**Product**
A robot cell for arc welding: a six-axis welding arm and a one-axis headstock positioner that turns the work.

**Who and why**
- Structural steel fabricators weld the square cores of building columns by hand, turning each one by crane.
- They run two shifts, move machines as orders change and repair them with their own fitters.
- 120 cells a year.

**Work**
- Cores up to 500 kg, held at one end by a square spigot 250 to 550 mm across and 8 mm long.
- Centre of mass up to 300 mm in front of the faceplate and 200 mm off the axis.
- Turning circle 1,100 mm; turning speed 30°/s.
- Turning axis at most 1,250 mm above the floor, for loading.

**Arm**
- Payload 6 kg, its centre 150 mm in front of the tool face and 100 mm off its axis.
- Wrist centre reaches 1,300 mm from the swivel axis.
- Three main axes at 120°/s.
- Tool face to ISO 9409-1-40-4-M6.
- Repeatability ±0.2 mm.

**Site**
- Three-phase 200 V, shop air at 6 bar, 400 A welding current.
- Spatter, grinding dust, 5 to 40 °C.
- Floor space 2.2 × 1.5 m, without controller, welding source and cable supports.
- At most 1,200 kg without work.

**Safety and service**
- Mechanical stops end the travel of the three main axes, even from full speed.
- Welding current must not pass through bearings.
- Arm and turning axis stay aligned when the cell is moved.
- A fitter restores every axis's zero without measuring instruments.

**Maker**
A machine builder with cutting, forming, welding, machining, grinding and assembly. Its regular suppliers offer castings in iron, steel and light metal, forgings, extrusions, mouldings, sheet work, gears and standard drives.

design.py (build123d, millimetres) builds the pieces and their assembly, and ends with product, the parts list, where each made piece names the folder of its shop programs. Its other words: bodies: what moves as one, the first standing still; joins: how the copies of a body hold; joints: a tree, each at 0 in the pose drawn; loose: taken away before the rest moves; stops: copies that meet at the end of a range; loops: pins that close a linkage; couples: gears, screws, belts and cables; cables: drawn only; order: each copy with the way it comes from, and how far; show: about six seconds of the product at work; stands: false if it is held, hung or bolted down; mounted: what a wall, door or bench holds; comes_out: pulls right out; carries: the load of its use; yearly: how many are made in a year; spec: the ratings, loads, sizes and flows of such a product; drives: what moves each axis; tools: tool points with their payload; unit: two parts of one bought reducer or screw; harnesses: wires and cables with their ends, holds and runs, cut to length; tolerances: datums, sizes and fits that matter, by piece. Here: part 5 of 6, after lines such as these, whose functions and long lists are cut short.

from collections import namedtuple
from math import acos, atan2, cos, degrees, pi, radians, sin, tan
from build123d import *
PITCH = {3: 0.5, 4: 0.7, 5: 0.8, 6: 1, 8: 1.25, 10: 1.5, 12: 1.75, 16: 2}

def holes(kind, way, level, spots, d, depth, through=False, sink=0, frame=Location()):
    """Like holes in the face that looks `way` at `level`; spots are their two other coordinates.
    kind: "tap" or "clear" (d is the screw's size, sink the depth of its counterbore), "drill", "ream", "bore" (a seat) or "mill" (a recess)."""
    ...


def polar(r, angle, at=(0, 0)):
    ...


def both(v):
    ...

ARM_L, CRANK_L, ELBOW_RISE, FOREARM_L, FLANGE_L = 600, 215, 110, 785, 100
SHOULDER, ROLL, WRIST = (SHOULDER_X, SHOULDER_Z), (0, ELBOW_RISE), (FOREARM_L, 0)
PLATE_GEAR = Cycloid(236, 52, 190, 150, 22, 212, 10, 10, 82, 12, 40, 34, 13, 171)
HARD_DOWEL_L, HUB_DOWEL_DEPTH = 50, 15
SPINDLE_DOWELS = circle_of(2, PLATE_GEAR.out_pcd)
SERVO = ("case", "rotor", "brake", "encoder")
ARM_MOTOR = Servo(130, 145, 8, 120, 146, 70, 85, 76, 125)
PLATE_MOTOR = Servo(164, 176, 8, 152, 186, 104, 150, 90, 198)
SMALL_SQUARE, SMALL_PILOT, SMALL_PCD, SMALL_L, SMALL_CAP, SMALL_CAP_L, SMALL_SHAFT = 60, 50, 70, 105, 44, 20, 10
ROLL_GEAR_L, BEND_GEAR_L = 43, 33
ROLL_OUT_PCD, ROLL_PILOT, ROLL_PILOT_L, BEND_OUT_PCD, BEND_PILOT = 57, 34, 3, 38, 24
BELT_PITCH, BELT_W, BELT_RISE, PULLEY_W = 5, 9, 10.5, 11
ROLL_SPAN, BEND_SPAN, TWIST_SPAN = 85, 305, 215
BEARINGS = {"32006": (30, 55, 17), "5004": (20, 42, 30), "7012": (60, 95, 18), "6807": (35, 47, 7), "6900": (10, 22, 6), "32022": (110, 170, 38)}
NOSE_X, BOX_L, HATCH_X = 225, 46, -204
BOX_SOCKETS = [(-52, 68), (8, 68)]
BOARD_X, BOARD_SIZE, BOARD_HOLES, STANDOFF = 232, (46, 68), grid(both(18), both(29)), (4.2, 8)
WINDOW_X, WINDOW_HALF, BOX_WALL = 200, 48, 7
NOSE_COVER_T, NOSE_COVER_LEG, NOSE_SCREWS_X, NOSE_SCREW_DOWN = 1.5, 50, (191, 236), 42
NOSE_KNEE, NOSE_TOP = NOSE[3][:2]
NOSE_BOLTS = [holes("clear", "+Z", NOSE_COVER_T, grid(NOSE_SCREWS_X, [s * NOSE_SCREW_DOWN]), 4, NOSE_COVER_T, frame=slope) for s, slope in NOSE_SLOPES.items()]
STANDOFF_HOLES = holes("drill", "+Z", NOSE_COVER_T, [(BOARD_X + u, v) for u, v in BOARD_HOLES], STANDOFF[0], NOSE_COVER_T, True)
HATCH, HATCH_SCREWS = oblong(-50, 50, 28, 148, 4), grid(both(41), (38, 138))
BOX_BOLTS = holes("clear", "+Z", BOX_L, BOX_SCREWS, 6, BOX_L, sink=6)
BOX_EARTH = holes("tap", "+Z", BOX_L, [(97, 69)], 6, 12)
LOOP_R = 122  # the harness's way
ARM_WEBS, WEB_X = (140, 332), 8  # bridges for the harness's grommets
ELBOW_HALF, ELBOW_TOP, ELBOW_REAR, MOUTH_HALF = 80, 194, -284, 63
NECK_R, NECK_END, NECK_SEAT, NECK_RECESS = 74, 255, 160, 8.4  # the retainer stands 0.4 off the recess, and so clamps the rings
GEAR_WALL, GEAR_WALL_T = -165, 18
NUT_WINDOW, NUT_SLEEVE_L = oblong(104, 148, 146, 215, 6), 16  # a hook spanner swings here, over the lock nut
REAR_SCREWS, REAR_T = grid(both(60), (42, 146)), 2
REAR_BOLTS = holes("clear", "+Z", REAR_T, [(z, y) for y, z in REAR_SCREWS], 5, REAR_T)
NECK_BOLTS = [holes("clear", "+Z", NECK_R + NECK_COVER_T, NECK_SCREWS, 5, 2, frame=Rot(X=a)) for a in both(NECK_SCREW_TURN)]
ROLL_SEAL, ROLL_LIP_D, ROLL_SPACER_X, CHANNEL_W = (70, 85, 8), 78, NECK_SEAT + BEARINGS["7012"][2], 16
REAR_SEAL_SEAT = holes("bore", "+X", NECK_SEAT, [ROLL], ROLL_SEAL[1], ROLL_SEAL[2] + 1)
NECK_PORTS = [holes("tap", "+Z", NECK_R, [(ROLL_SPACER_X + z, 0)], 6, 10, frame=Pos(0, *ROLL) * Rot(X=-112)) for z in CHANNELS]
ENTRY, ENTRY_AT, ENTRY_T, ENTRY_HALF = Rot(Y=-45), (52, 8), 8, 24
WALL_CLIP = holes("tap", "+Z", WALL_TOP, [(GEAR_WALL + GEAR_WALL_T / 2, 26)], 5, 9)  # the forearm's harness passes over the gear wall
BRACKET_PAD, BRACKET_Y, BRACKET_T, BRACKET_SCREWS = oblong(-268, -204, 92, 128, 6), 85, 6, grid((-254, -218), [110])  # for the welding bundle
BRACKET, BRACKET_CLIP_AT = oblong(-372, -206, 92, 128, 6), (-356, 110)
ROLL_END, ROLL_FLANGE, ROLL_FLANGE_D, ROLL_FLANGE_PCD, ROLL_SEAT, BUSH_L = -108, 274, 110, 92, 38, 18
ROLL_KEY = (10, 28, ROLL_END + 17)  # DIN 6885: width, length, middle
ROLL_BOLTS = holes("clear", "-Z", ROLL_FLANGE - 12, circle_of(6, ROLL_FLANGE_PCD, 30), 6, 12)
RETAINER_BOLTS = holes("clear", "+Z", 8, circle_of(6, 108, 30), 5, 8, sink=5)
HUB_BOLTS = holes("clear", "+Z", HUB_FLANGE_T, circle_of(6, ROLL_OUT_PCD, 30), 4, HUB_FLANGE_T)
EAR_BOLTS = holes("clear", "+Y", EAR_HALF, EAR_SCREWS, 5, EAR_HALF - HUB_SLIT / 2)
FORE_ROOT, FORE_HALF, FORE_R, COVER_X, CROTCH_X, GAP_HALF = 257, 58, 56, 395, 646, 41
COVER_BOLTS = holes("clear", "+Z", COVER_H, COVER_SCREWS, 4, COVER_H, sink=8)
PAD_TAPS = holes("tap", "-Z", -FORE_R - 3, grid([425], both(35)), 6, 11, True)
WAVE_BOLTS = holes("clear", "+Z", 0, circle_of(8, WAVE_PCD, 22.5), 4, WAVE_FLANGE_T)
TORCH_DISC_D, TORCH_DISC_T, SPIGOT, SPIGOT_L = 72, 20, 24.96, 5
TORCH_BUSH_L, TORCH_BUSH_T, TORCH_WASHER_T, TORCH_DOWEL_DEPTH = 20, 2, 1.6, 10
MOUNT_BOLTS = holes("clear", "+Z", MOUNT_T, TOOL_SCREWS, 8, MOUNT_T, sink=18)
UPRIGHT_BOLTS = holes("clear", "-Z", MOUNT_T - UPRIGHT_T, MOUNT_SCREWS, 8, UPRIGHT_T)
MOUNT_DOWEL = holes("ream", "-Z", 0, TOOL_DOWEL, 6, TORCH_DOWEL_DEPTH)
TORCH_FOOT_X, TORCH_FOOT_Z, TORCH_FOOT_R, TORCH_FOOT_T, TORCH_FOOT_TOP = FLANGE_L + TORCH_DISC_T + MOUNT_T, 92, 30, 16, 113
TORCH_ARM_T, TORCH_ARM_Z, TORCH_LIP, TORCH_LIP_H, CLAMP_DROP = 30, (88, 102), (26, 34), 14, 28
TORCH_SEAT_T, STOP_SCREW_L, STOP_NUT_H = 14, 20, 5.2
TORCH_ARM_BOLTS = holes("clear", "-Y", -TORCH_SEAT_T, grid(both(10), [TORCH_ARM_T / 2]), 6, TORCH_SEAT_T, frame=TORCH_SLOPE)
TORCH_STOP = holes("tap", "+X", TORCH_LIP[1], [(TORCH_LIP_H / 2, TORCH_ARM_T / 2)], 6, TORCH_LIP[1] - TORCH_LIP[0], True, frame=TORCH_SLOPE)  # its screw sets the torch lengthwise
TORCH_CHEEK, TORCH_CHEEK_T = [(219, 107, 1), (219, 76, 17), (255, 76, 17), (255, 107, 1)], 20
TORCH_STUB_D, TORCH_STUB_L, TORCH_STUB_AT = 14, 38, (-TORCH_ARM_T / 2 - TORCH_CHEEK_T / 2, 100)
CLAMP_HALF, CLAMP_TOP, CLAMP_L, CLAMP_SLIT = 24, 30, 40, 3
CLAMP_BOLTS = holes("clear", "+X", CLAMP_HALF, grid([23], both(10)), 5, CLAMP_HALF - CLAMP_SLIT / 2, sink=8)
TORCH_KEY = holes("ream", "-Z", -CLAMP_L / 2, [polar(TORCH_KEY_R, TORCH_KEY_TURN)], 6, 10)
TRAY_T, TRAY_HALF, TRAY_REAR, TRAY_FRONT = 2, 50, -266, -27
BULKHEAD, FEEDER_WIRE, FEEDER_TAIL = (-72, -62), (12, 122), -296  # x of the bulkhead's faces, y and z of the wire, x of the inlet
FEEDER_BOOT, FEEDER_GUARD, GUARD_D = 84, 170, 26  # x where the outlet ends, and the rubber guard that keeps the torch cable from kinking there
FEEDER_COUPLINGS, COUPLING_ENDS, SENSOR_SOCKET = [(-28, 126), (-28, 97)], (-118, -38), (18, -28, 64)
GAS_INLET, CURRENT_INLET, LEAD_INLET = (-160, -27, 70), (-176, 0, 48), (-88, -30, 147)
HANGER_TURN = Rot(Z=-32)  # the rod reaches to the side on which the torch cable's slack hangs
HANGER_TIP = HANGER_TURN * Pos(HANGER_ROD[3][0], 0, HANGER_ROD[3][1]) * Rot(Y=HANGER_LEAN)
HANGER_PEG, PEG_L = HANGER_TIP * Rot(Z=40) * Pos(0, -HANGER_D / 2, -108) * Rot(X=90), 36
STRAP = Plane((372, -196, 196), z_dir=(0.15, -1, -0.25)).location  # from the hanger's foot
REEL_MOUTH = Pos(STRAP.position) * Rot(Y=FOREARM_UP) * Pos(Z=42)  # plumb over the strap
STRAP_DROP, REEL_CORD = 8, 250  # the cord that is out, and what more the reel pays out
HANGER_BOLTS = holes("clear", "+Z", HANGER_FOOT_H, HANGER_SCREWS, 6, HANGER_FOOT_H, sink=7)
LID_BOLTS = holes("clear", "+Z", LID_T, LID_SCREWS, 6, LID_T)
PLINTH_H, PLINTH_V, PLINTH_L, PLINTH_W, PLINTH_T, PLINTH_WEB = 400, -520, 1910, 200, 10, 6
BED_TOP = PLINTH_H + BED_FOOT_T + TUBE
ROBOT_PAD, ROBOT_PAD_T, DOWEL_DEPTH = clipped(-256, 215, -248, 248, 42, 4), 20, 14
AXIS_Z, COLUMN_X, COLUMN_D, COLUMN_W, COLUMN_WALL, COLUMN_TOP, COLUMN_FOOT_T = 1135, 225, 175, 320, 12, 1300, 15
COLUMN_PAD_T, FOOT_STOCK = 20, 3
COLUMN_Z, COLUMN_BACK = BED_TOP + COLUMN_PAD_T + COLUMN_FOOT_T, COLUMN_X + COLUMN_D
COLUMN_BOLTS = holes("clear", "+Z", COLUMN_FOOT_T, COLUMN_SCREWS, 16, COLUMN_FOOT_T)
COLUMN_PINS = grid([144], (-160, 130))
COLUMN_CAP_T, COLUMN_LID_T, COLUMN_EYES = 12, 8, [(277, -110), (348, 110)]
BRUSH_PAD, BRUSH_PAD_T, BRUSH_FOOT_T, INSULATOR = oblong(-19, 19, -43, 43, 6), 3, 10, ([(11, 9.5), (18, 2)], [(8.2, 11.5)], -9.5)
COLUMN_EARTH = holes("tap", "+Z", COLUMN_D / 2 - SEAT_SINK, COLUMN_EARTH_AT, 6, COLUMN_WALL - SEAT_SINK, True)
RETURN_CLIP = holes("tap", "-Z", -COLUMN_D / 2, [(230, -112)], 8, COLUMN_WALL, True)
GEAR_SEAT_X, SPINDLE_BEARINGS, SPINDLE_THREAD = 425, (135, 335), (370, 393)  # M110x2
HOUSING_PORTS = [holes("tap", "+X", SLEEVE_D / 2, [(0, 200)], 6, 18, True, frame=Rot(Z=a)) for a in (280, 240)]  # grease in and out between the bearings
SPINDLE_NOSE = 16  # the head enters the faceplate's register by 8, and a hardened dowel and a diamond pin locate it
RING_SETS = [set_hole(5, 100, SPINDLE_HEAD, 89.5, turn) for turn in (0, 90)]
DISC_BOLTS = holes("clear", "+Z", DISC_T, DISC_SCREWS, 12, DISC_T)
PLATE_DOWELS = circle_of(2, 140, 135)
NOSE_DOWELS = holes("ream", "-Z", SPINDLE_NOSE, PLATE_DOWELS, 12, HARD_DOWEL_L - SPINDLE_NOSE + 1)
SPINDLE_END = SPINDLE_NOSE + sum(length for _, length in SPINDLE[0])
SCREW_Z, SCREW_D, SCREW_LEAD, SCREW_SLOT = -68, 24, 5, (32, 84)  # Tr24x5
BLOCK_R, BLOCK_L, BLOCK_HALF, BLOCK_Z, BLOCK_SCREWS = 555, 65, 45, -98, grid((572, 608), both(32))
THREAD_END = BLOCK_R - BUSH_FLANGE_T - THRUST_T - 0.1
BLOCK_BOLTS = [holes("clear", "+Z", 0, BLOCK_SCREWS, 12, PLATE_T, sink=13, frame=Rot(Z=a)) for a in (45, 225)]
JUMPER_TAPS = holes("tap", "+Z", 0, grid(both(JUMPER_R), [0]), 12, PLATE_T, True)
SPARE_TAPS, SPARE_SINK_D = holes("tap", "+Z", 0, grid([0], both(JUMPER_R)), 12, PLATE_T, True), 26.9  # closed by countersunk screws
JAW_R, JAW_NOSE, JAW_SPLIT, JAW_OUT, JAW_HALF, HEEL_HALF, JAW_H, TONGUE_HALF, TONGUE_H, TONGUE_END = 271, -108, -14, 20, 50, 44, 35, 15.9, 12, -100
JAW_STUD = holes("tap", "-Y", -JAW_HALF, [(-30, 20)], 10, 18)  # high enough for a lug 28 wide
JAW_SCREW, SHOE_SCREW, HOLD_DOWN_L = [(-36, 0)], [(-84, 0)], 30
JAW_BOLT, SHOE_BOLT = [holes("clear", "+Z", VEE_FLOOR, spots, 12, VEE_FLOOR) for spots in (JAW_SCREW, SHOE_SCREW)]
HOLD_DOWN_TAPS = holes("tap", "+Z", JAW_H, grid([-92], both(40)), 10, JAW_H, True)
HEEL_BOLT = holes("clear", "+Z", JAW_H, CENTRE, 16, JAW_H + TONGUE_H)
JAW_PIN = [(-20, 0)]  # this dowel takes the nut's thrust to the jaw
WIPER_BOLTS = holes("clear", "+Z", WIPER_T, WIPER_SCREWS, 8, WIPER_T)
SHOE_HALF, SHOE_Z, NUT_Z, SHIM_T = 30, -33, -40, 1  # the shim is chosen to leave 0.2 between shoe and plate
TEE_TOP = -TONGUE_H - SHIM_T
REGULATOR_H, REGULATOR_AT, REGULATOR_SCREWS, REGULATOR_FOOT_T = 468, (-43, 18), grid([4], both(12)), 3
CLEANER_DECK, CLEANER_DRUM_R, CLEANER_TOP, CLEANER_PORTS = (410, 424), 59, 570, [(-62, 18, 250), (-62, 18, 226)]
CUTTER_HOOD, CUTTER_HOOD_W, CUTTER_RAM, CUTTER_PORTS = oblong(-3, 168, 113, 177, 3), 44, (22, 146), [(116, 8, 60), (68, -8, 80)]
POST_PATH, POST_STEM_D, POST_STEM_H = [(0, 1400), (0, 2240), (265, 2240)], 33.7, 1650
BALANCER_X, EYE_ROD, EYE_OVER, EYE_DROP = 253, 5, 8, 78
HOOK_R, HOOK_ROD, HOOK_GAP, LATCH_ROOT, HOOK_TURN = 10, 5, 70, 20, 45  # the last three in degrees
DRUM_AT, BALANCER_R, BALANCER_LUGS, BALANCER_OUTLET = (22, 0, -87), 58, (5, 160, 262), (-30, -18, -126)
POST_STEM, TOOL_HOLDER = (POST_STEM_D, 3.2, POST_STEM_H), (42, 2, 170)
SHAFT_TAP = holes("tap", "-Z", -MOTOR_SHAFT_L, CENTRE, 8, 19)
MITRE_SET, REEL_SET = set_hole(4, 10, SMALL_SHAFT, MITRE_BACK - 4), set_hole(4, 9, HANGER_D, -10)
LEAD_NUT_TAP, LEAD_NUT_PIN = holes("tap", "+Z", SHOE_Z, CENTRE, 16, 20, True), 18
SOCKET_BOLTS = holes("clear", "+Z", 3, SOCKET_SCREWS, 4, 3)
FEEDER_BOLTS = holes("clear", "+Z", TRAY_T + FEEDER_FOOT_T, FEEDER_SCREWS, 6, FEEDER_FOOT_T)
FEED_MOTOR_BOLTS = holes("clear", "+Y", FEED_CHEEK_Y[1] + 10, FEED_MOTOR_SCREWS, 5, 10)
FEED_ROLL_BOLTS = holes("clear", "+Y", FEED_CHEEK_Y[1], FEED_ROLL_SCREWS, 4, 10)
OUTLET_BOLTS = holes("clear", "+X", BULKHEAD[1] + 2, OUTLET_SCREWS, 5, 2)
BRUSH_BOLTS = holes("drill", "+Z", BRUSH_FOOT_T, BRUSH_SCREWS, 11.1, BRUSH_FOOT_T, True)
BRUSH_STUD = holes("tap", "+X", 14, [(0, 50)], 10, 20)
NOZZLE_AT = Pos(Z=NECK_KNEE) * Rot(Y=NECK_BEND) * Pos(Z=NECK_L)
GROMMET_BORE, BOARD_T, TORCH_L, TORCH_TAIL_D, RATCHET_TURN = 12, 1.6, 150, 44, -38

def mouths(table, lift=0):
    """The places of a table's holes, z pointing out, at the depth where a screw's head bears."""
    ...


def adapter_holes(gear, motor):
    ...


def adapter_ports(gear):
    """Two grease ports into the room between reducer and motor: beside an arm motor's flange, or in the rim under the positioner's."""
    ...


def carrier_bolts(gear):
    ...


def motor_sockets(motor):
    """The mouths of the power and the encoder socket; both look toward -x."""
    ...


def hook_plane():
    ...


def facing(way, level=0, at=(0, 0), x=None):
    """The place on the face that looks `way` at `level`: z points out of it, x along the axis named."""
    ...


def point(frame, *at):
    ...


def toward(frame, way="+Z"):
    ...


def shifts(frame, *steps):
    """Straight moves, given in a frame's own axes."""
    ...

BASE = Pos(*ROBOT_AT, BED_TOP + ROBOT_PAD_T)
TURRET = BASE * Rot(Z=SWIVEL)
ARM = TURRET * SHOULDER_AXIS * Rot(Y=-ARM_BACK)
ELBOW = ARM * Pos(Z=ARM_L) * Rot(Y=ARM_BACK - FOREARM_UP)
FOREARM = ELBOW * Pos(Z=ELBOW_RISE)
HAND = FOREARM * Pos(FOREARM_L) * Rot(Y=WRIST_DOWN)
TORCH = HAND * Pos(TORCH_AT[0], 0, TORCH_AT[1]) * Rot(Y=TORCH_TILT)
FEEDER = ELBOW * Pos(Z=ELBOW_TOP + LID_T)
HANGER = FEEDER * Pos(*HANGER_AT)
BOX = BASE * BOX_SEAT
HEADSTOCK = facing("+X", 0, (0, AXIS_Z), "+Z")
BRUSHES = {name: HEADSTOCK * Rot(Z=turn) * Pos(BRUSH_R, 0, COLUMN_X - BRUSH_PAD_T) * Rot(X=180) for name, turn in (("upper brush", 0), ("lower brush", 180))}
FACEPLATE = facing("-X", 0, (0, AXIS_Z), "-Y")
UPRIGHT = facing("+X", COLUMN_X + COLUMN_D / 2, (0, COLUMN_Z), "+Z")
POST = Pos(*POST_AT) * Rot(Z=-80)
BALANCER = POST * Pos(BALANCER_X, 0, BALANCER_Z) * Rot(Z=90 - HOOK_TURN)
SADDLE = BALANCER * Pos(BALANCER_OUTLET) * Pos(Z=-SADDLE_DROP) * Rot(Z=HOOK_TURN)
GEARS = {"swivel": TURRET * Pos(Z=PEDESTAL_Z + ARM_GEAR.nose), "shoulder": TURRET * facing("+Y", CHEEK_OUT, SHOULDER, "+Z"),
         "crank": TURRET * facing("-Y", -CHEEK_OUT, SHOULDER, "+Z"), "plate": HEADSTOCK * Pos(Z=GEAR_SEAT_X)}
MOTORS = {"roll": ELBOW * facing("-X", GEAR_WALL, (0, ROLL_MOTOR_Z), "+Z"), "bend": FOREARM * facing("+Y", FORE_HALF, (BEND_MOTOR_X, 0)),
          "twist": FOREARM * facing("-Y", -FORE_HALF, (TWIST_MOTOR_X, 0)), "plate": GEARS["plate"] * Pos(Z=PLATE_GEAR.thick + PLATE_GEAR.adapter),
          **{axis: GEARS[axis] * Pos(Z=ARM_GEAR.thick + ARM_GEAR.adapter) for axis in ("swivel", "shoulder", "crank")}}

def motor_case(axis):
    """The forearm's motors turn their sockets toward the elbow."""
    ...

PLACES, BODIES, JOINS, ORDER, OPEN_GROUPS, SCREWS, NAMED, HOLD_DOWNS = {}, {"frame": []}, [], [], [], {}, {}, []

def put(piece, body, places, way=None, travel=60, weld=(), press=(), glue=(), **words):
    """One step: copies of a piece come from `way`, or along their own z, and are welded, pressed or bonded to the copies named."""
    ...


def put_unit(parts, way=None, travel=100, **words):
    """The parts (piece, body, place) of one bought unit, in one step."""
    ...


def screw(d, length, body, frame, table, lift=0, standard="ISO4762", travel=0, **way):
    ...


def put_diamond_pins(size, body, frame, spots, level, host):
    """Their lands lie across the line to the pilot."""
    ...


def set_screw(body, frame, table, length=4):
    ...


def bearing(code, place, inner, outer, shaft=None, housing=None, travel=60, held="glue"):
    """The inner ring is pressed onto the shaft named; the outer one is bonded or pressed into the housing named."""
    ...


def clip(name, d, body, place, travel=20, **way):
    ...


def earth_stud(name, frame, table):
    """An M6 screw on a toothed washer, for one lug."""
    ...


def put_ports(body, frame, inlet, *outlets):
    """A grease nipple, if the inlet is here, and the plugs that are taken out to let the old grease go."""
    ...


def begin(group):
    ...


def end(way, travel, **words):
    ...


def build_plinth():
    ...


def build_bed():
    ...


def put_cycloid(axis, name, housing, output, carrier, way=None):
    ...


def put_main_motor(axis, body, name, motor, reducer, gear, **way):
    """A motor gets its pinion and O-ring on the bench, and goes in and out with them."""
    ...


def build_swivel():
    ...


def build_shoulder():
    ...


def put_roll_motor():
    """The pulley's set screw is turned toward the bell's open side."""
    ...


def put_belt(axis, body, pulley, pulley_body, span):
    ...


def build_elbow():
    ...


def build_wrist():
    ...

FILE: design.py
def build_forearm():
    axis = FOREARM * facing("+X")
    put("Roll seal", "elbow", axis * Pos(Z=NECK_SEAT - REAR_SEAL_SEAT.depth), travel=120, press=["Elbow housing-1"])
    rear, _ = bearing("7012", axis * Pos(Z=NECK_SEAT), "forearm", "elbow", travel=110)
    put("Roll spacer", "elbow", axis * Pos(Z=ROLL_SPACER_X), travel=90)
    front, _ = bearing("7012", axis * Pos(Z=NECK_SEAT + 66), "forearm", "elbow")
    begin("roll retainer")
    retainer = put("Roll retainer", "elbow", axis * Pos(Z=NECK_END - 8))
    put("Roll seal", "elbow", axis * Pos(Z=NECK_END - 2 - ROLL_SEAL[2]), toward(axis, "-Z"), press=[retainer])
    end(toward(axis), 60)
    screw(5, 12, "elbow", axis * Pos(Z=NECK_END - 8), RETAINER_BOLTS)
    put_ports("elbow", ELBOW, *NECK_PORTS)
    begin("forearm")
    put("Forearm", "forearm", FOREARM)
    screw(6, 8, "forearm", FOREARM, PAD_TAPS)
    build_wrist()
    begin("roll shaft")
    shaft = put("Roll shaft", "forearm", axis, toward(axis, "-Z"), press=[rear, front])
    NAMED["shaft bush"] = put("Cable bush", "forearm", axis * Pos(Z=ROLL_FLANGE - BUSH_L), press=[shaft])
    end(toward(axis, "-Z"), 60)
    screw(6, 25, "forearm", axis, ROLL_BOLTS)
    put("Key 10x8x28", "forearm", axis * Pos(Z=ROLL_KEY[2]), toward(axis, "+X"), press=[shaft])
    end(toward(axis), 380)
    for piece, z in (("Nut sleeve", NECK_SEAT - NUT_SLEEVE_L), ("Roll nut", NECK_SEAT - NUT_SLEEVE_L - 11)):
        put(piece, "forearm", axis * Pos(Z=z), path=[list(Vector(toward(axis)) * (ROLL_END - 24 - z)), list(Vector(toward(ELBOW)) * 150)])
    begin("roll reducer")
    seat, hub = FOREARM * facing("-X", GEAR_WALL, x="+Z"), axis * Pos(Z=GEAR_WALL + ROLL_GEAR_L)
    NAMED["roll gear"] = put_unit([("Roll reducer case", "elbow", seat), ("Roll reducer output", "forearm", seat), ("Roll reducer input", "roll input", seat)])
    coupling = put("Roll hub", "forearm", hub)
    screw(4, 16, "forearm", hub, HUB_BOLTS)
    put("Guide tube", "forearm", hub * Pos(Z=ROLL_PILOT_L), travel=120, press=[coupling])
    end(toward(seat), 220)
    screw(4, 16, "elbow", seat, WAVE_BOLTS)
    screw(5, 20, "forearm", hub, EAR_BOLTS)
    JOINS.append([shaft, coupling, "clamp"])
    put_roll_motor()
    put_belt("roll", "elbow", "Roll pulley", "roll input", ROLL_SPAN)
    clip("wall clip", 9, "elbow", ELBOW * Pos(WALL_CLIP.points[0]) * Rot(Z=90), 40)


def close_covers():
    for turn in (0, 180):
        place = FOREARM * Rot(X=turn) * facing("-Y", -FORE_HALF)
        put("Side cover", "forearm", place)
        screw(4, 20, "forearm", place, COVER_BOLTS)
    put("Neck cover", "elbow", FOREARM, travel=110)
    for table in NECK_BOLTS:
        screw(5, 8, "elbow", FOREARM, table, standard="ISO7380")
    rear = ELBOW * facing("-X", ELBOW_REAR, x="+Z")
    put("Rear cover", "elbow", rear)
    screw(5, 10, "elbow", rear, REAR_BOLTS, standard="ISO7380")
    put("Lid", "elbow", ELBOW * Pos(Z=ELBOW_TOP))
    screw(6, 16, "elbow", ELBOW * Pos(Z=ELBOW_TOP), LID_BOLTS, standard="ISO7380")
    put("Hatch", "frame", BASE * facing("+X", HATCH_X - REAR_T), [-1, 0, 0])
    screw(5, 10, "frame", BASE, holes("clear", "-X", HATCH_X - REAR_T, HATCH_SCREWS, 5, REAR_T), standard="ISO7380")
    begin("connector box")
    put("Connector box", "frame", BOX)
    for piece, spot in zip(("Power socket", "Signal socket"), BOX_SOCKETS):
        put(piece, "frame", BOX * Pos(*spot, BOX_L))
        screw(4, 10, "frame", BOX * Pos(*spot, BOX_L), SOCKET_BOLTS)
    end([1, 0, 0], 60)
    screw(6, 50, "frame", BOX, BOX_BOLTS)
    earth_stud("box stud", BOX, BOX_EARTH)
    cover, under = BASE * Pos(Z=NOSE_TOP), NOSE_COVER_T - STANDOFF[1]
    board = cover * Pos(BOARD_X, 0, under) * Rot(X=180)
    begin("nose cover")
    sheet = put("Nose cover", "frame", cover)
    put("Standoff", "frame", [cover * mouth for mouth in mouths(STANDOFF_HOLES, -STANDOFF[1])], press=[sheet])
    put("Battery board", "frame", board)
    screw(3, 8, "frame", board, holes("clear", "+Z", BOARD_T, BOARD_HOLES, 3, BOARD_T))
    end([0, 0, 1], 60, path=[[0, 0, 12], [12, 0, 0], [0, 0, 30]])  # from under the turret's skirt
    for table in NOSE_BOLTS:
        screw(4, 8, "frame", cover, table, standard="ISO7380")


def build_welding_gear():
    face, foot_seat = HAND * facing("+X", FLANGE_L + TORCH_DISC_T), HAND * facing("+X", TORCH_FOOT_X)
    put("Torch disc", "flange", HAND * facing("+X", FLANGE_L))
    begin("torch mount")
    mount = put("Torch mount", "flange", face)
    put("Dowel 6x16", "flange", face * mouths(MOUNT_DOWEL, -MOUNT_DOWEL.depth)[0], press=[mount])
    end(toward(face), 60)
    put("Torch bush", "flange", [face * mouth for mouth in mouths(MOUNT_BOLTS)])
    put("Washer M6", "flange", [face * mouth for mouth in mouths(MOUNT_BOLTS, TORCH_BUSH_T)])
    screw(6, 45, "flange", face, MOUNT_BOLTS, TORCH_BUSH_T + TORCH_WASHER_T)
    arm, clamp, torch = HAND * facing("-Y", TORCH_ARM_T / 2), TORCH * facing("+X"), TORCH * facing("+X", x="-Z")
    begin("torch arm")
    foot = put("Torch foot", "flange", foot_seat)
    bar = put("Torch arm", "flange", arm, toward(face), weld=[foot])
    lug = put("Torch cheek", "flange", arm * Pos(Z=TORCH_ARM_T), weld=[bar])
    put("Torch stub", "flange", HAND * facing("-X", TORCH_CHEEK[0][0], TORCH_STUB_AT), toward(arm), weld=[lug])
    end(toward(face), 60)
    screw(8, 25, "flange", face, UPRIGHT_BOLTS)
    begin("torch clamp")
    holder = put("Torch clamp", "flange", clamp)
    put("Dowel 6x16", "flange", clamp * mouths(TORCH_KEY, -TORCH_KEY.depth)[0], press=[holder])
    end(toward(TORCH), 60)
    screw(6, 25, "flange", arm, TORCH_ARM_BOLTS)
    begin("torch stop")
    screw(6, STOP_SCREW_L, "flange", arm, TORCH_STOP, CLAMP_L / 2 + STOP_SCREW_L - TORCH_LIP[1], "ISO4017")
    put("Nut M6", "flange", arm * mouths(TORCH_STOP)[0], toward(TORCH, "-X"), 20)
    end(toward(TORCH, "+X"), 20)
    body = put("Torch body", "flange", torch, toward(torch, "-Z"))
    JOINS.extend([[body, holder, "clamp"], [put("Torch boot", "flange", TORCH, toward(torch, "-Z"), 80), body, "tie"]])
    screw(5, 35, "flange", clamp, CLAMP_BOLTS)
    put("Swan neck", "flange", torch)
    put("Nozzle", "flange", torch * NOZZLE_AT)
    begin("hanger")
    foot = put("Hanger foot", "elbow", HANGER)
    stem = put("Hanger rod", "elbow", HANGER * HANGER_TURN, weld=[foot])
    put("Hanger peg", "elbow", HANGER * HANGER_PEG, weld=[stem])
    end(toward(HANGER), 40)
    screw(6, 25, "elbow", HANGER, HANGER_BOLTS)
    put("Feeder tray", "elbow", FEEDER)
    begin("feed head")
    put_unit([(piece, "elbow", FEEDER) for piece in ("Wire feeder", "Feeder motor", "Feed rolls", "Feeder outlet", "Feeder fittings")])
    for d, length, table in ((5, 20, FEED_MOTOR_BOLTS), (4, 16, FEED_ROLL_BOLTS), (5, 12, OUTLET_BOLTS)):
        screw(d, length, "elbow", FEEDER, table)
    end(toward(FEEDER), 100)
    screw(6, 20, "elbow", FEEDER, FEEDER_BOLTS, travel=260)
    put_unit([("Hanger reel", "elbow", HANGER * HANGER_TIP), ("Reel strap", "strap", HANGER)], travel=60)
    set_screw("elbow", HANGER * HANGER_TIP, REEL_SET)
    foot = put("Post foot", "frame", POST)
    stem = put("Post stem", "frame", POST * Pos(Z=2), weld=[foot])
    arm = put("Post arm", "frame", POST, travel=280, weld=[stem])
    eye = put("Post eye", "frame", POST * facing("-Z", POST_PATH[-1][1], (BALANCER_X, 0), "+Y"), weld=[arm])
    balancer, _ = put_unit([("Balancer", "frame", BALANCER), ("Balancer saddle", "saddle", SADDLE)], path=shifts(POST, (0, 0, HOOK_R - HOOK_ROD), (80, 0, 0)))
    put("Hook latch", "frame", BALANCER * hook_plane().location, toward(POST, "-X"), 20, press=[balancer])
    JOINS.append([balancer, eye, "linked"])
    bracket = ELBOW * facing("-Y", BRACKET_Y + BRACKET_T)
    put("Bundle bracket", "elbow", bracket, toward(bracket, "-Z"))
    screw(8, 20, "elbow", bracket, holes("clear", "-Z", 0, BRACKET_SCREWS, 8, BRACKET_T))
    clip("bundle clip", 33, "elbow", bracket * Pos(*BRACKET_CLIP_AT, BRACKET_T) * Rot(Z=180))


def put_top_jaw(body, place):
    put("Top jaw", body, place)
    screw(12, 25, body, place, JAW_BOLT, travel=50)
    screw(12, 40, body, place, SHOE_BOLT, travel=65)
    for lift in (0, 3):
        put("Washer M16", body, place * mouths(HEEL_BOLT, lift)[0])
    screw(16, 90, body, place, HEEL_BOLT, 6)
    for spot in HOLD_DOWN_TAPS.points:
        name = f"hold-down {len(HOLD_DOWNS) + 1}"
        screw(HOLD_DOWN_TAPS.d, HOLD_DOWN_L, name, place, HOLD_DOWN_TAPS._replace(points=[spot]))
        HOLD_DOWNS.append((name, body, place * Pos(spot)))

def build_positioner():
    up, back = [0, 0, 1], [1, 0, 0]
    put("Dowel 12x30", "frame", [Pos(*spot, BED_TOP + COLUMN_PAD_T - DOWEL_DEPTH) for spot in COLUMN_PINS], press=[NAMED["column pad"]])
    begin("column")
    foot = put("Column foot", "frame", Pos(Z=COLUMN_Z - COLUMN_FOOT_T))
    column = put("Column", "frame", UPRIGHT, up, weld=[foot])
    put("Column cap", "frame", Pos(Z=COLUMN_TOP), weld=[column])
    end(up, 50)
    put("Washer M16", "frame", [Pos(p.X, p.Y, COLUMN_Z) for p in COLUMN_BOLTS.points])
    screw(16, 35, "frame", Pos(Z=COLUMN_Z - COLUMN_FOOT_T), COLUMN_BOLTS, 3, "ISO4017")
    top = COLUMN_TOP + COLUMN_CAP_T + COLUMN_LID_T
    lid = put("Column lid", "frame", Pos(Z=top - COLUMN_LID_T))
    put("Tool holder", "frame", facing("+Y", -118, (366, top + TOOL_HOLDER[0] / 2)), up, weld=[lid])
    put("Eye bolt", "frame", [Pos(*spot, top) for spot in COLUMN_EYES])
    begin("spindle")
    housing = put("Spindle housing", "frame", HEADSTOCK)
    cone, _ = bearing("32022", HEADSTOCK * facing("-Z", SPINDLE_BEARINGS[0] + BEARINGS["32022"][2]), "plate", "frame", housing=housing, held="press")
    put("Spindle seal", "frame", HEADSTOCK * facing("-Z", SPINDLE_BEARINGS[0] - 1), press=[housing])
    spindle = put("Spindle", "plate", HEADSTOCK, [-1, 0, 0], 300, press=[cone])
    bearing("32022", HEADSTOCK * Pos(Z=SPINDLE_BEARINGS[1]), "plate", "frame", spindle, housing, 110, "press")
    put("Spindle nut", "plate", HEADSTOCK * Pos(Z=SPINDLE_BEARINGS[1] + BEARINGS["32022"][2]))
    end(back, 400)
    put_ports("frame", HEADSTOCK, *HOUSING_PORTS)
    put_diamond_pins("12x50", "plate", HEADSTOCK, SPINDLE_DOWELS, SPINDLE_END - HARD_DOWEL_L / 2, spindle)
    put("Earth ring", "plate", HEADSTOCK, [-1, 0, 0], 110, press=[spindle])
    for table in RING_SETS:
        set_screw("plate", HEADSTOCK, table, 8)
    put_cycloid("plate", "Positioner reducer", "frame", "plate", GEARS["plate"])
    screw(12, 80, "plate", GEARS["plate"], carrier_bolts(PLATE_GEAR))
    put("O-ring 194x2", "frame", GEARS["plate"] * Pos(Z=PLATE_GEAR.thick - 0.8))
    put("Positioner adapter", "frame", GEARS["plate"])
    screw(10, 110, "frame", GEARS["plate"], adapter_holes(PLATE_GEAR, PLATE_MOTOR)[0])
    put_ports("frame", GEARS["plate"], *adapter_ports(PLATE_GEAR))
    put_main_motor("plate", "frame", "Positioner motor", PLATE_MOTOR, "Positioner reducer", PLATE_GEAR)
    for name, place in BRUSHES.items():
        put("Brush pad", "frame", place * Pos(Z=-BRUSH_PAD_T))
        put("Earth brush", "frame", place, toward(place, "+Y"), 220)
        put("Insulating bush", "frame", [place * mouth for mouth in mouths(BRUSH_BOLTS)])
        screw(8, 25, "frame", place, BRUSH_BOLTS, 2)
        NAMED[name] = screw(10, 16, "frame", place, BRUSH_STUD)
    clip("return clip", 28, "frame", UPRIGHT * Pos(RETURN_CLIP.points[0]) * facing("-Z", x="-Y"))
    put("Hard dowel 12x50", "plate", HEADSTOCK * mouths(NOSE_DOWELS, -NOSE_DOWELS.depth)[0], press=[spindle])
    put_diamond_pins("12x50", "plate", HEADSTOCK * Rot(X=180), [(x, -y) for x, y in PLATE_DOWELS[1:]], -SPINDLE_NOSE - NOSE_DOWELS.depth, spindle)
    begin("faceplate")
    put("Faceplate", "plate", FACEPLATE)
    screw(12, 20, "plate", FACEPLATE, SPARE_TAPS, standard="ISO10642")
    for turn in (135, 315):
        place = FACEPLATE * Rot(Z=turn) * Pos(JAW_R)
        put("Backing nut", "plate", place, back)
        put("Fixed jaw base", "plate", place)
        put_top_jaw("plate", place)
    slides = {"upper jaw": FACEPLATE * Rot(Z=45), "lower jaw": FACEPLATE * Rot(Z=225)}
    shoes = {body: put("Jaw shoe", body, slide * Pos(JAW_R), back) for body, slide in slides.items()}
    put_unit([("Lead screw", "jaw screw", slides["upper jaw"] * Pos(Z=SCREW_Z)), *[("Lead nut", body, slide * Pos(JAW_R)) for body, slide in slides.items()]], back)
    for (body, slide), bolts in zip(slides.items(), BLOCK_BOLTS):
        put("Thrust washer", "jaw screw", slide * facing("+X", THREAD_END, (0, SCREW_Z)), travel=120)
        begin(f"{body} block")
        seat = put("Screw block", "plate", slide)
        put("Flanged bush", "plate", slide * facing("-X", BLOCK_R, (0, SCREW_Z)), press=[seat])
        end(toward(slide, "+X"), 120)
        screw(12, 30, "plate", FACEPLATE, bolts)
        place = slide * Pos(JAW_R)
        put("Hard dowel 10x50", body, place * Pos(*JAW_PIN[0], SHOE_Z - LEAD_NUT_PIN), glue=[shoes[body]])
        put("Jaw shim", body, place * Pos(Z=TEE_TOP))
        base = put("Jaw base", body, place)
        put_top_jaw(body, place)
        NAMED[body] = base, screw(10, 16, body, place, JAW_STUD)
        put("Jaw wiper", body, place * facing("+X", JAW_OUT), travel=20)
        screw(8, 12, body, place * facing("+X", JAW_OUT), WIPER_BOLTS)
    end([-1, 0, 0], 110)
    put("Centre disc", "plate", FACEPLATE)
    screw(12, 50, "plate", FACEPLATE, DISC_BOLTS)
    NAMED["jumper studs"] = [screw(12, 25, "plate", FACEPLATE, JUMPER_TAPS._replace(points=[spot])) for spot in JUMPER_TAPS.points]
    earth_stud("column stud", UPRIGHT, COLUMN_EARTH)
    put("Ratchet", "ratchet", slides["upper jaw"] * facing("+X", BLOCK_R + BLOCK_L + 7, (0, SCREW_Z)))


build_plinth()
build_bed()
build_swivel()
build_shoulder()
build_elbow()
build_forearm()
close_covers()
build_positioner()
build_welding_gear()


# ---------------------------------------------------------------- wiring
# The controller's cabinet is left out. It holds the seven amplifiers, the brake relays and the two-channel stop circuit, which drops the amplifiers' contactors and the brakes.
# Rails, all from that cabinet but the last two:
#   200 V three-phase from one amplifier a motor: J1 to J3 7.5 A, J4 to J6 1.6 A, by the power socket; positioner 11 A, by its own cable
#   24 V from the brake relays: J1 to J3 0.7 A each, J4 to J6 0.3 A each, by the power socket; positioner 1 A
#   5 V and a serial pair to each encoder, 0.15 A, by the signal socket and a screened cable each; its screen (FG) has a pin in every plug, from the encoder's case to the cabinet's earth bar
#   3.6 V from the cell on the battery board to the arm's six encoders, 30 uA each
#   welding source: 400 A to the torch and back through jaws, plate, brushes and their own two cables; 42 V 3 A to the feeder, 24 V to its gas valve and to the shock sensor
# The torch's shank, the feeder's case and the brush holders are insulated, so the welding current has no way through a bearing or a reducer.
# Plinth, base, connector box and column each have their own earth lead. In the open, the arm's wires run in closed fire sleeve of silicone on glass braid.
# Shop air at 6 bar and 24 V reach the nozzle cleaner, whose valves also work the wire cutter.

MAIN_AXES, WRIST_AXES = ("swivel", "shoulder", "crank"), ("roll", "bend", "twist")
AXES, FOREARM_AXES = MAIN_AXES + WRIST_AXES, WRIST_AXES[1:]
SOCKETS = {"power": ("Power socket-1", "M40 36"), "signal": ("Signal socket-1", "M40 32")}
INLINE_PLUGS = {"power": ("Micro-Fit 2x6", (-85, 54, 160)), "encoder": ("Micro-Fit 2x7", (-85, 30, 168))}
MOTOR_PINS = {"power": 6, "encoder": 7}
ENCODER_CORES = {1: ("5V", "red", 0.15), 2: ("0V", "black", 0.15), 3: ("S+", "blue", 0.01), 4: ("S-", "white", 0.01), 7: ("FG", "screen", 0)}  # by the motor's pin


def plug(on, by, frame, at, out, **words):
    return {"on": on, "by": by, "at": point(frame, *at), "out": toward(frame, out), **words}


def outside(frame, at, out):
    return {"by": "open", "at": point(frame, *at), "out": toward(frame, out)}


def fork(frame, at, along):
    return {"at": point(frame, *at), "along": toward(frame, along)}


def held(by, frame, at=(0, 0, 0), along="+Y"):
    return {"by": by, **fork(frame, at, along)}


def through(frame, *spots):
    return [point(frame, *spot) for spot in spots]


def motor_plugs(axis):
    case, frame = NAMED[f"{axis} motor"][0], motor_case(axis)
    if axis in MAIN_AXES:
        kinds, mouth, words = ("M17 6", "M12 8"), motor_sockets(ARM_MOTOR), {"after": f"@{axis} motor"}
    else:
        kinds, mouth, words = ("Micro-Fit 2x3", "Micro-Fit 2x4"), [(SMALL_CAP / 2, y, 10 - SMALL_L) for y in both(9)], {"row": toward(frame, "+Y"), "fitted_in_place": True, "after": case}
    return {f"{axis} {use}": plug(case, kind, frame, at, "-X" if axis in MAIN_AXES else "+X", keyed="by the length of its branch", **words) for use, kind, at in zip(("power", "encoder"), kinds, mouth)}


def at_motor(axis, use, pin):
    return f"{axis} {use}.{pin}"


def at_base(axis, use, pin):
    k = AXES.index(axis)
    if use == "power":
        return f"power.{6 * k + pin}"
    return f"signal.{5 * k + list(ENCODER_CORES).index(pin) + 1}" if pin in ENCODER_CORES else f"battery.{2 * k + pin - 4}"


def at_elbow(axis, use, pin):
    """The forearm's two motors are reached through a pair of inline plugs in the elbow housing."""
    return f"forearm {use}.{MOTOR_PINS[use] * FOREARM_AXES.index(axis) + pin}" if axis in FOREARM_AXES else at_motor(axis, use, pin)


def inline_plugs(out, other):
    return {f"forearm {use}": {"by": kind, "at": point(ELBOW, *at), "out": toward(ELBOW, out), "row": toward(ELBOW, "+Z"), "body": "elbow", "mates": f"{other}.forearm {use}",
                               "fitted_in_place": True, "after": "Roll belt-1"} for use, (kind, at) in INLINE_PLUGS.items()}


def motor_wires(axes, start, end):
    """Phases, earth, brake and encoder battery of these axes; start and end name the pins."""
    wires = []
    for axis in axes:
        size, amps, brake = ("AWG18", 7.5, 0.7) if axis in MAIN_AXES else ("AWG22", 1.6, 0.3)
        nets = [("U", size, "red", amps), ("V", size, "white", amps), ("W", size, "black", amps), ("PE", size, "green-yellow", 0), ("BK+", "AWG24", "yellow", brake), ("BK-", "AWG24", "blue", brake)]
        wires += [[f"J{AXES.index(axis) + 1} {net}", start(axis, "power", pin), end(axis, "power", pin), f"{gauge} PTFE {colour}", load] for pin, (net, gauge, colour, load) in enumerate(nets, 1)]
        wires += [[net, start(axis, "encoder", pin), end(axis, "encoder", pin), f"AWG26 PTFE {colour}", 0.001] for net, pin, colour in (("VBAT", 5, "orange"), ("GND", 6, "grey"))]
    return wires


def encoder_cable(axis, start, end):
    a, b = ({pin: where(axis, "encoder", pin).split(".") for pin in ENCODER_CORES} for where in (start, end))
    return {"kind": "4x0.14 screened robot cable", "d": 3.6, "from": a[1][0], "to": b[1][0],
            "cores": [[f"J{AXES.index(axis) + 1} {net}", a[pin][1], b[pin][1], colour, load] for pin, (net, colour, load) in ENCODER_CORES.items()]}


def clipped_in(name):
    """The hold of a clip, which is closed round the laid harness."""
    return {**held(*NAMED[name]), "after": NAMED[name][0]}


def earth_lead(name, out, via, cabinet):
    stud, place = NAMED[f"{name} stud"]
    return {"name": f"{name.capitalize()} earth", "runs": [["stud", *via, "cabinet"]], "wires": [["PE", "stud", "cabinet", "6 mm2 green-yellow", 0]],
            "ends": {"stud": {"on": stud, "by": "ring M6", "at": point(place), "out": out, "row": toward(place)}, "cabinet": cabinet}}


def single(name, a, b, via, kind, d, **words):
    return {"name": name, "ends": {"a": a, "b": b}, "runs": [["a", *via, "b"]], "cables": [{"kind": kind, "d": d, "from": "a", "to": "b", **words}]}


WORLD, NEAR_WEB = Location(), PLACES["Plinth web"][0]
FLOOR = -BED_TOP - ROBOT_PAD_T  # seen from the base


def motor_tails(start, axis, *lengths, **words):
    return [{"via": [f"{start} fork", length, f"{axis} {use}"], **words} for use, length in zip(("power", "encoder"), lengths)]


# The arm's harness goes into the turret on the bench, and is led on through each link as that is fitted
ARM_HARNESS = {
    "name": "Arm", "after": NAMED["hub clip"][0],
    "ends": {**{use: plug(socket, kind, BOX, (*spot, BOX_L - BOX_WALL), "-Z", drawn=socket, amps=13, fitted_in_place=True) for (use, (socket, kind)), spot in zip(SOCKETS.items(), BOX_SOCKETS)},
             "battery": {"board": "Battery board-1", "ref": "J1"},
             **{name: end for axis in AXES[:4] for name, end in motor_plugs(axis).items()}, **inline_plugs("+X", "Forearm")},
    "holds": {"base clip": clipped_in("base clip"), **{f"{name} clip": held(*NAMED[f"{name} clip"]) for name in ("loop", "floor", "cheek", "hub")},
              "hub": {**held(NAMED["hub grommet"], ARM, (WEB_X, 0, ARM_WEBS[0] + 4), "+Z"), "after": "@lower arm"},
              "crotch": {**held(NAMED["fork grommet"], ARM, (WEB_X, 0, ARM_WEBS[1] + 4), "+Z"), "after": "@lower arm"},
              "entry": {**held(NAMED["entry grommet"], ELBOW * ENTRY, (*ENTRY_AT, 0), "+Z"), "after": "@elbow"},
              "box fork": fork(BASE, (148, -15, 42), (0, 1, -0.2)), "turret fork": fork(TURRET, (-105, 70, 236), (2, 3, 0.3)),
              "shoulder fork": fork(TURRET, (10, 215, 385), (2, 1, 0)), "crank fork": fork(TURRET, (10, -215, 385), (2, -1, 0)),
              "elbow fork": fork(ELBOW, (-36, 48, 88), (-1, 0, 1))},
    # A service loop lies in the nose: the box comes 200 off its seat and the cover as far, to be turned over and laid aside
    "runs": [{"via": ["power", 280, *through(BASE, (228, -50, 68), (196, -15, 76), (160, 15, 92), (136, -20, 92), (140, -46, 62)), "box fork"], "cover": "braid"},
             {"via": ["signal", 240, *through(BASE, (222, 8, 68), (186, -12, 100), (166, -48, 96), (156, -50, 58)), "box fork"], "cover": "braid"},
             {"via": ["battery", 270, *through(BASE, (247, 18, 98), (243, 58, 70), (222, 22, 42), (180, -42, 42)), "box fork"], "cover": "braid"},
             {"via": ["box fork", 158, "base clip",
                      840, *through(BASE, *[(*polar(r, a), z) for r, a, z in ((142, 95, 30), (142, 135, 30), (142, 180, 31), (142, 225, 33), (140, 268, 39), (134, 298, 96), (126, 270, 158))]), "loop clip",
                      220, point(TURRET, *polar(LOOP_R, 225), 203), "floor clip", 80, "turret fork"], "cover": "braid"},
             {"via": ["turret fork", 125, point(TURRET, -62, 122, 246), "cheek clip", 200, "hub clip", 305, point(ARM, 0, 0, 0), "hub", 200, "crotch",
                      375, point(ARM, 42, 0, 460), point(ELBOW, 72, 4, -20), "entry", 105, point(ELBOW, 0, 24, 66), "elbow fork"], "cover": "sleeve"},
             *[{"via": ["turret fork", length, *through(TURRET, (-70, 98, 262), (-105, 72, 288), (-135, y + 20, 280)), f"swivel {use}"], "cover": "sleeve"}
               for use, y, length in (("power", 13, 220), ("encoder", -15, 255))],
             {"via": ["turret fork", 430, *through(TURRET, (-70, 92, 275), (-105, 48, 325), (-135, 75, 365), (-100, 140, 388)), "shoulder fork"], "cover": "sleeve"},
             {"via": ["turret fork", 510, *through(TURRET, (-72, 88, 272), (-125, 30, 298), (-150, -45, 318), (-135, -100, 365), (-85, -150, 388)), "crank fork"], "cover": "sleeve"},
             *motor_tails("shoulder", "shoulder", 145, 130, cover="sleeve"), *motor_tails("crank", "crank", 120, 155, cover="sleeve"),
             *motor_tails("elbow", "roll", 85, 70), *motor_tails("elbow", "forearm", 95, 105)],
    "wires": motor_wires(AXES, at_base, at_elbow),
    "cables": [encoder_cable(axis, at_base, at_elbow) for axis in AXES]}

# The forearm's harness goes in on the bench, with its bush; its tail is threaded through the roll reducer. Unplugged, it lets the roll belt pass.
FOREARM_HARNESS = {
    "name": "Forearm", "after": "@roll shaft",
    "ends": {**{name: end for axis in FOREARM_AXES for name, end in motor_plugs(axis).items()}, **inline_plugs("-X", "Arm")},
    "holds": {"wall clip": clipped_in("wall clip"), "shaft": held(NAMED["shaft bush"], FOREARM, (ROLL_FLANGE - BUSH_L / 2, 0, 0), "+X"),
              "forearm fork": fork(FOREARM, (340, 0, 0), "+X"), "twist fork": fork(FOREARM, (470, 20, 40), "+X")},
    "runs": [*[[f"forearm {use}", 70, "wall clip"] for use in INLINE_PLUGS],
             {"via": ["wall clip", 670, *through(ELBOW, (-210, 38, 166), (-245, 22, 138), (-212, 2, 112), (-150, *ROLL), (100, *ROLL)), "shaft", 80, "forearm fork"], "cover": "braid"},
             ["forearm fork", 145, "twist fork"], *motor_tails("forearm", "bend", 125, 125), *motor_tails("twist", "twist", 90, 110)],
    "wires": motor_wires(FOREARM_AXES, at_elbow, at_motor),
    "cables": [encoder_cable(axis, at_elbow, at_motor) for axis in FOREARM_AXES]}

# Kind, diameter, and the fitting and the place where it leaves the feeder; all end in the torch's central connector, under the boot
TORCH_LINES = {"current": ("water-cooled current line, torsion robot cable, black", 10, "Feeder outlet-1", (FEEDER_GUARD, *FEEDER_WIRE)),
               "flow": ("PU hose 8x5 white", 8, "Feeder fittings-1", (COUPLING_ENDS[1], *FEEDER_COUPLINGS[0])),
               "return": ("PU hose 8x5 white", 8, "Feeder fittings-1", (COUPLING_ENDS[1], *FEEDER_COUPLINGS[1])),
               "shock": ("2x0.5 robot cable", 6, "Feeder outlet-1", SENSOR_SOCKET)}
TORCH_ARCH = [(399, -214, 360), (418, -278, 320), (455, -323, 270), (513, -340, 222), (580, -323, 190), (644, -280, 181), (744, -166, 211), (847, -56, 242), (912, -15, 231)]
TORCH_RUN = ["sleeve", 1170, *through(ELBOW, (328, -2, 389), (367, -68, 395)), point(HANGER * STRAP), *through(ELBOW, *TORCH_ARCH), "torch"]
TORCH_HARNESS = {
    "name": "Torch",
    "ends": {"torch": plug("Torch body-1", "mould", TORCH, (-TORCH_L, 0, 0), "-X"),
             **{f"{line} feeder": plug(fitting, "fitting" if "hose" in kind else "mould", FEEDER, at, "+X") for line, (kind, _, fitting, at) in TORCH_LINES.items()}},
    "holds": {"sleeve": fork(ELBOW, (264, 35, 368), (1, -0.25, 0.42))},  # the cable slides in the reel's strap, which follows it on the cord
    "runs": [{"via": ["current feeder", 116, "sleeve"], "cover": "sleeve"},
             *[[f"{line} feeder", length, *through(ELBOW, *via), "sleeve"] for line, length, via in (
                 ("flow", 402, [(45, -30, 296), (115, 5, 268), (185, 40, 290)]), ("return", 400, [(45, -30, 280), (115, 5, 255), (190, 40, 285)]),
                 ("shock", 310, [(75, -25, 280), (150, 20, 280), (205, 45, 320)]))],
             {"via": TORCH_RUN, "cover": "brown sleeve"}],
    "cables": [{"kind": kind, "d": d, "from": f"{line} feeder", "to": "torch"}
               for line, (kind, d, *_) in [*TORCH_LINES.items(), ("current", ("close-wound steel wire liner, bore 2, in a PU hose 8x5 black", 8)), ("current", ("PU hose 8x5 black, gas", 8))]]}

# Kind, diameter, the fitting and the place where it enters the feeder, where it lies at the tray's end, and its length from the bundle's last tie
SUPPLY_LINES = {"current": ("flex welding cable 80 mm2, black", 18, "Wire feeder-1", CURRENT_INLET, (6, 56), 245),
                "gas": ("PU hose 10x6.5 black", 10, "Feeder fittings-1", GAS_INLET, (-26, 60), 275),
                "flow": ("PU hose 10x6.5 red", 10, "Feeder fittings-1", (COUPLING_ENDS[0], *FEEDER_COUPLINGS[0]), (-22, 86), 335),
                "return": ("PU hose 10x6.5 red", 10, "Feeder fittings-1", (COUPLING_ENDS[0], *FEEDER_COUPLINGS[1]), (-28, 73), 328),
                "feeder": ("10x0.75 screened robot cable", 11, "Wire feeder-1", LEAD_INLET, (-8, 92), 375)}
SUPPLY_HARNESS = {
    "name": "Welding supply",
    "ends": {"source": outside(WORLD, (800, 1500, 18), "-X"),
             **{f"{line} feeder": plug(fitting, "fitting" if "hose" in kind else "mould", FEEDER, at, "-X") for line, (kind, _, fitting, at, *_) in SUPPLY_LINES.items()}},
    "holds": {"tail": fork(ELBOW, (-385, 55, 200), (-0.2, 0.4, -1)), "clip": held(*NAMED["bundle clip"]), "saddle": held("Balancer saddle-1", SADDLE, along="+X")},
    "runs": [*[[f"{line} feeder", length, point(FEEDER, TRAY_REAR, *spot), "tail"] for line, (*_, spot, length) in SUPPLY_LINES.items()],
             {"via": ["tail", 92, "clip", 3000, *through(TURRET, (-480, 150, 720), (-420, 290, 560), (-365, 400, 330)),
                      *through(WORLD, (-500, 1560, 470), (-300, 1620, 320), (-70, 1600, 560), (0, 1570, 875), (72, 1520, 1180), (178, 1450, 1445)), "saddle",
                      2090, *through(WORLD, (450, 1480, 1500), (400, 1530, 1330), (310, 1560, 1066), (285, 1560, 716), (288, 1540, 380), (380, 1510, 70)), "source"], "cover": "ties"}],
    "cables": [{"kind": kind, "d": d, "from": "source", "to": f"{line} feeder"} for line, (kind, d, *_) in SUPPLY_LINES.items()]}

# The Bowden conduit in which the welding wire runs from its drum to the feeder
WIRE_CONDUIT = {"d": 12, "finish": "black rubber", "through": [
    ["elbow", point(FEEDER, FEEDER_TAIL, *FEEDER_WIRE), toward(FEEDER, "-X")], ["elbow", point(ELBOW, -462, 30, 175), toward(ELBOW, "-Z")],
    ["frame", [-125, 1490, 1132], [1, 0, 0]], ["saddle", point(SADDLE, 0, 0, -29), toward(SADDLE, (1, 0, 0.5))], ["frame", [620, 1400, 6], [0, 0, -1]]]}
CORDS = [{"d": 2, "finish": "steel", "through": [["frame", point(BALANCER, *BALANCER_OUTLET), [0, 0, -1]], ["saddle", point(SADDLE, 0, 0, 45), [0, 0, -1]]]},
         {"d": 1.5, "finish": "steel", "through": [["elbow", point(HANGER * REEL_MOUTH), [0, 0, -1]], ["strap", point(HANGER * REEL_MOUTH, 0, 0, -STRAP_DROP), [0, 0, -1]]]}]


def jumper(k, jaw):
    """The lead that takes the welding current from a sliding jaw to the plate."""
    face, slide = FACEPLATE * Rot(Z=180 * k), FACEPLATE * Rot(Z=180 * k + 45) * Pos(JAW_R)
    a = plug(NAMED[jaw][1], "ring M10", slide, JAW_STUD.points[0], (1, -1, 0.1), row=toward(slide, "-Y"))
    b = plug(NAMED["jumper studs"][1 - k], "ring M12", face, JUMPER_TAPS.points[1], (1, 1, 0), row=toward(face))
    return single(f"{jaw.capitalize()} jumper", a, b, [370, *through(face, (330, 155, 26), (400, 170, 30), (458, 145, 28), (474, 95, 20))], "welding cable 70 mm2, grey", 16)


def regulator_port(s):
    return plug("Air regulator-1", "fitting", NAMED["regulator"], (REGULATOR_AT[0] + 25 * s, 0, REGULATOR_AT[1]), (s, 0, 0))


STROKES = ("cut", "open")
HARNESSES = [
    ARM_HARNESS, FOREARM_HARNESS, TORCH_HARNESS, SUPPLY_HARNESS, *[jumper(k, jaw) for k, jaw in enumerate(("upper jaw", "lower jaw"))],
    *[single(f"Robot {use} lead", plug(*SOCKETS[use], BOX, (y, z, BOX_L + 22), "+Z"), outside(BASE, (900, y + 330, FLOOR + 13), "-X"),
             [1035, *through(BASE, (455, y + 20, 20), (490, y + 120, -200), (600, y + 280, -480))], kind, d)
      for use, kind, d, (y, z) in zip(SOCKETS, ("36x1.25 robot cable", "30x0.25 screened robot cable"), (22, 16), BOX_SOCKETS)],
    *[single(f"Positioner {use} lead", plug(NAMED["plate motor"][0], by, MOTORS["plate"], at, "-X"), outside(WORLD, (x + 60, 900, 12), (0, -1, 0.3)),
             [length, *through(WORLD, (x + 40, 60, 850), (x, 230, 790), (x - 20, 460, 500), (x, 700, 120))], kind, d)
      for use, by, at, kind, d, x, length in zip(("power", "encoder"), ("M23 6", "M17 6"), motor_sockets(PLATE_MOTOR), ("6x2.5 robot cable", "6x0.25 screened robot cable"), (12, 8), (440, 465), (1350, 1400))],
    {"name": "Welding return", "after": NAMED["return clip"][0], "holds": {"clip": held(*NAMED["return clip"])},
     "ends": {"source": outside(WORLD, (330, 880, 14), (0, -1, 0.3)),
              **{name: {**plug(NAMED[name], "ring M10", place, BRUSH_STUD.points[0], "+Y", row=toward(place, "+X")), "out": [0, 1, 0]} for name, place in BRUSHES.items()}},
     "runs": [["upper brush", 595, *through(WORLD, (180, 110, 1240), (195, 150, 1080)), "clip"], ["lower brush", 290, point(WORLD, 185, 95, 960), "clip"],
              ["clip", 1175, *through(WORLD, (205, 190, 660), (230, 330, 580), (300, 520, 380), (320, 700, 100)), "source"]],
     "cables": [{"kind": "flex welding cable 50 mm2, black", "d": 14, "from": name, "to": "source", "amps": 200} for name in BRUSHES]},
    earth_lead("plinth", toward(NEAR_WEB, "+X"), [400], outside(NEAR_WEB, (PLINTH_V + PLINTH_L + 350, 4, 40), "-X")),
    earth_lead("base", toward(BASE, (1, 0.3, 0.5)), [1075, *through(BASE, (340, 190, -20), (450, 280, -400))], outside(BASE, (900, 420, FLOOR + 4), "-X")),
    earth_lead("box", toward(BASE, (0.4, 1, 0)), [1075, *through(BASE, (350, 150, 0), (470, 250, -400))], outside(BASE, (900, 390, FLOOR + 4), "-X")),
    earth_lead("column", toward(WORLD, (0.5, 1, 0)), [1130, *through(WORLD, (425, 260, 640), (400, 480, 380), (415, 700, 100))], outside(WORLD, (480, 900, 12), (0, -1, 0.3))),
    single("Cleaner valve lead", plug("Nozzle cleaner-1", "mould", NAMED["cleaner"], (-15, 40, 80), "+Y"), outside(WORLD, (565, 900, 12), (0, -1, 0.3)),
           [1330, *through(WORLD, (540, 460, 1010), (515, 540, 800), (525, 620, 400), (545, 740, 110))], "5x0.5 robot cable", 7),
    single("Shop air", regulator_port(-1), outside(WORLD, (595, 900, 12), (0, -1, 0.3)),
           [1685, *through(WORLD, (440, 270, 1360), (440, 400, 1000), (500, 560, 500), (560, 740, 110))], "PU hose 10x6.5 black", 10),
    single("Cleaner air", regulator_port(1), plug("Cleaner valves-1", "fitting", NAMED["cleaner"], (-54, 18, 150), "-X"), [425, point(NAMED["cleaner"], -150, -10, 280)], "PU hose 10x6.5 black", 10),
    {"name": "Cutter air",
     "ends": {**{f"{line} cutter": plug("Wire cutter-1", "fitting", NAMED["cutter"], at, out) for line, at, out in zip(STROKES, CUTTER_PORTS, ("-Z", "+X"))},
              **{f"{line} valve": plug("Cleaner valves-1", "fitting", NAMED["cleaner"], at, "-X") for line, at in zip(STROKES, CLEANER_PORTS)}},
     "holds": {"upper tie": fork(NAMED["cutter"], (111, 0, -15), (-0.2, 0, -1)), "lower tie": fork(NAMED["cleaner"], (-160, 0, 240), (1, 0.3, -0.1))},
     "runs": [*[[f"{line} cutter", length, "upper tie"] for line, length in zip(STROKES, (76, 122))],
              {"via": ["upper tie", 575, *through(NAMED["cutter"], (76, -20, -88), (12, -72, -150), (-30, -90, -215), (-10, -80, -320)), "lower tie"], "cover": "ties"},
              *[["lower tie", 104, f"{line} valve"] for line in STROKES]],
     "cables": [{"kind": "PU hose 12x8 black", "d": 12, "from": f"{line} valve", "to": f"{line} cutter"} for line in STROKES]}]


# ---------------------------------------------------------------- materials, finishes and bought parts

ORANGE, RUST, DARK, COAL, BLACK, OLIVE = "#e2921f paint", "#dc7d22 paint", "#3c3f44 paint", "#25272b paint", "blackened steel", "#5c5e55 paint"
LEATHER = "#5f4d44 paint"
S235, A356, AL6061, C45, CRMO = "mild steel S235", "aluminium A356", "aluminium 6061-T6", "steel C45", "alloy steel 42CrMo4"
# The foundry delivers the aluminium castings aged to T6 and the iron ones stress-relieved; the weldments are relieved before their faces are milled.
MADE = {
    (S235, OLIVE): ["Plinth web", "Plinth sole", "Near flange", "Far flange", "Plinth rib", "Plinth stay", "Plinth tie"],
    (S235, RUST): ["Far rail", "End rail", "Short rail", "Slant rail", "Notch tube", "Cross tube", "Near rail", "End cap", "Brace", "Bed foot", "Lifting lug", "Seat pad",
                   "Robot pad", "Column pad", "Outrigger", "Stand post", "Stand shelf", "Stand mast", "Column foot", "Column", "Column cap", "Column lid",
                   "Tool holder", "Post foot", "Post arm", "Post eye"],
    (S235, "#8b9096 paint"): ["Tread"],
    (S235, DARK): ["Mast cap"],
    (S235, "steel"): ["Faceplate", "Centre disc", "Torch foot", "Torch arm", "Torch cheek", "Torch stub"],
    (S235, BLACK): ["Motor plate", "Hanger peg", "Hanger foot", "Roll spacer", "Bundle bracket"],
    ("steel DC01", ORANGE): ["Hatch", "Nose cover", "Rear cover", "Neck cover"],
    ("steel DC01", BLACK): ["Jaw shim"],
    ("steel DC01", "steel"): ["Jaw wiper"],
    ("steel DC01", COAL): ["Feeder tray"],
    ("structural steel S355", RUST): ["Post stem"],
    ("structural steel S355", ORANGE): ["Rear link"],
    ("structural steel S355", BLACK): ["Stop pin"],
    ("cast iron", RUST): ["Spindle housing"],
    ("cast iron", ORANGE): ["Base"],
    ("ductile iron", ORANGE): ["Turret", "Crank"],
    (A356, ORANGE): ["Connector box", "Lower arm", "Elbow housing", "Forearm", "Side cover", "Wrist body"],
    (AL6061, DARK): ["Motor adapter", "Positioner adapter", "Motor bell"],
    (AL6061, ORANGE): ["Lid"],
    (AL6061, "aluminium"): ["Torch mount", "Torch clamp"],
    (C45, BLACK): ["Elbow spacer", "Fork bush", "Elbow washer", "Elbow cap", "Roll retainer", "Nut sleeve", "Roll hub", "Mitre spacer", "Trunnion", "Wrist retainer", "Tool flange"],
    (C45, "steel"): ["Output spacer", "Spindle", "Jaw base", "Fixed jaw base", "Top jaw", "Jaw shoe", "Backing nut", "Screw block"],
    (CRMO, "steel"): ["Link pin", "Elbow shaft", "Roll shaft", "Cross shaft"],
    (CRMO, BLACK): ["Hanger rod"],
    ("phenolic laminate", "brown plastic"): ["Brush pad"],
    ("phenolic laminate", "black plastic"): ["Torch disc"],
    ("copper", "copper"): ["Earth ring"],
    ("acetal (POM)", "white plastic"): ["Guide tube"],
    ("FR4", "green plastic"): ["Battery board"]}


def thread(male, d, pitch, z0, z1, place=Location()):
    return {"male": male, "d": d, "pitch": pitch, "from": point(place, 0, 0, z0), "to": point(place, 0, 0, z1)}


def tapped(*tables):
    return [thread(False, table.d, PITCH[table.d], 0, -table.depth, mouth) for table in tables for mouth in mouths(table)]


def bought(name, grams, finish="steel", material="steel", threads=(), **words):
    return {"bought": name, "grams": grams, "finish": finish, "material": material, **({"threads": list(threads)} if threads else {}), **words}


def servo_parts(piece, name, grams, **taps):
    return {f"{piece} {part}": bought(name, g, DARK if part == "case" else "steel", "aluminium" if part == "case" else "steel", tapped(taps[part]) if part in taps else ())
            for part, g in zip((*SERVO, "stator"), grams)}

def gear_parts(piece, parts, name, grams, finish, *taps):
    return {f"{piece} {parts[0]}": bought(name, grams[0], finish), f"{piece} {parts[1]}": bought(name, grams[1], threads=tapped(*taps)), f"{piece} {parts[2]}": bought(name, grams[2])}


def unit_parts(name, parts):
    return {piece: bought(name, *words) for piece, words in parts.items()}


def bearing_parts(code, name, grams):
    return {f"Bearing {code} inner": bought(name, round(0.4 * grams)), f"Bearing {code} outer": bought(name, round(0.6 * grams))}


def belt(teeth, span):
    length = 2 * span + teeth * BELT_PITCH
    return bought(f"timing belt round-tooth 5 mm, 9 wide, endless, {length} long", round(length * 0.035), "black rubber", "rubber", flexible=True)


CYCLOID, WAVE = ("case", "carrier", "pinion"), ("case", "output", "input")
PIECES = {
    **{name: {"folder": name.lower().replace(" ", "_"), "material": material, "finish": finish} for (material, finish), names in MADE.items() for name in names},
    **{name: {"bought": f"{standard} M{d}x{length}" + " 12.9" * (standard == "ISO4762"), "finish": BLACK} for name, (standard, d, length) in SCREWS.items()},
    **servo_parts("Arm motor", "AC servo motor 200 V 1.3 kW, 6.2 N m, 7.5 A, 3000 rpm at most, with oil seal, 24 V brake and absolute encoder", (3900, 1500, 650, 150), rotor=SHAFT_TAP),
    **servo_parts("Swivel motor", "AC servo motor 200 V 1.3 kW, plain case, 6.2 N m, 7.5 A, 3000 rpm at most, with oil seal, 24 V brake and absolute encoder", (3300, 1500, 650, 150), rotor=SHAFT_TAP),
    **servo_parts("Positioner motor", "AC servo motor 200 V 2 kW, 9.5 N m, 11 A, with oil seal, 24 V brake and absolute encoder", (9800, 3400, 600, 200), rotor=SHAFT_TAP),
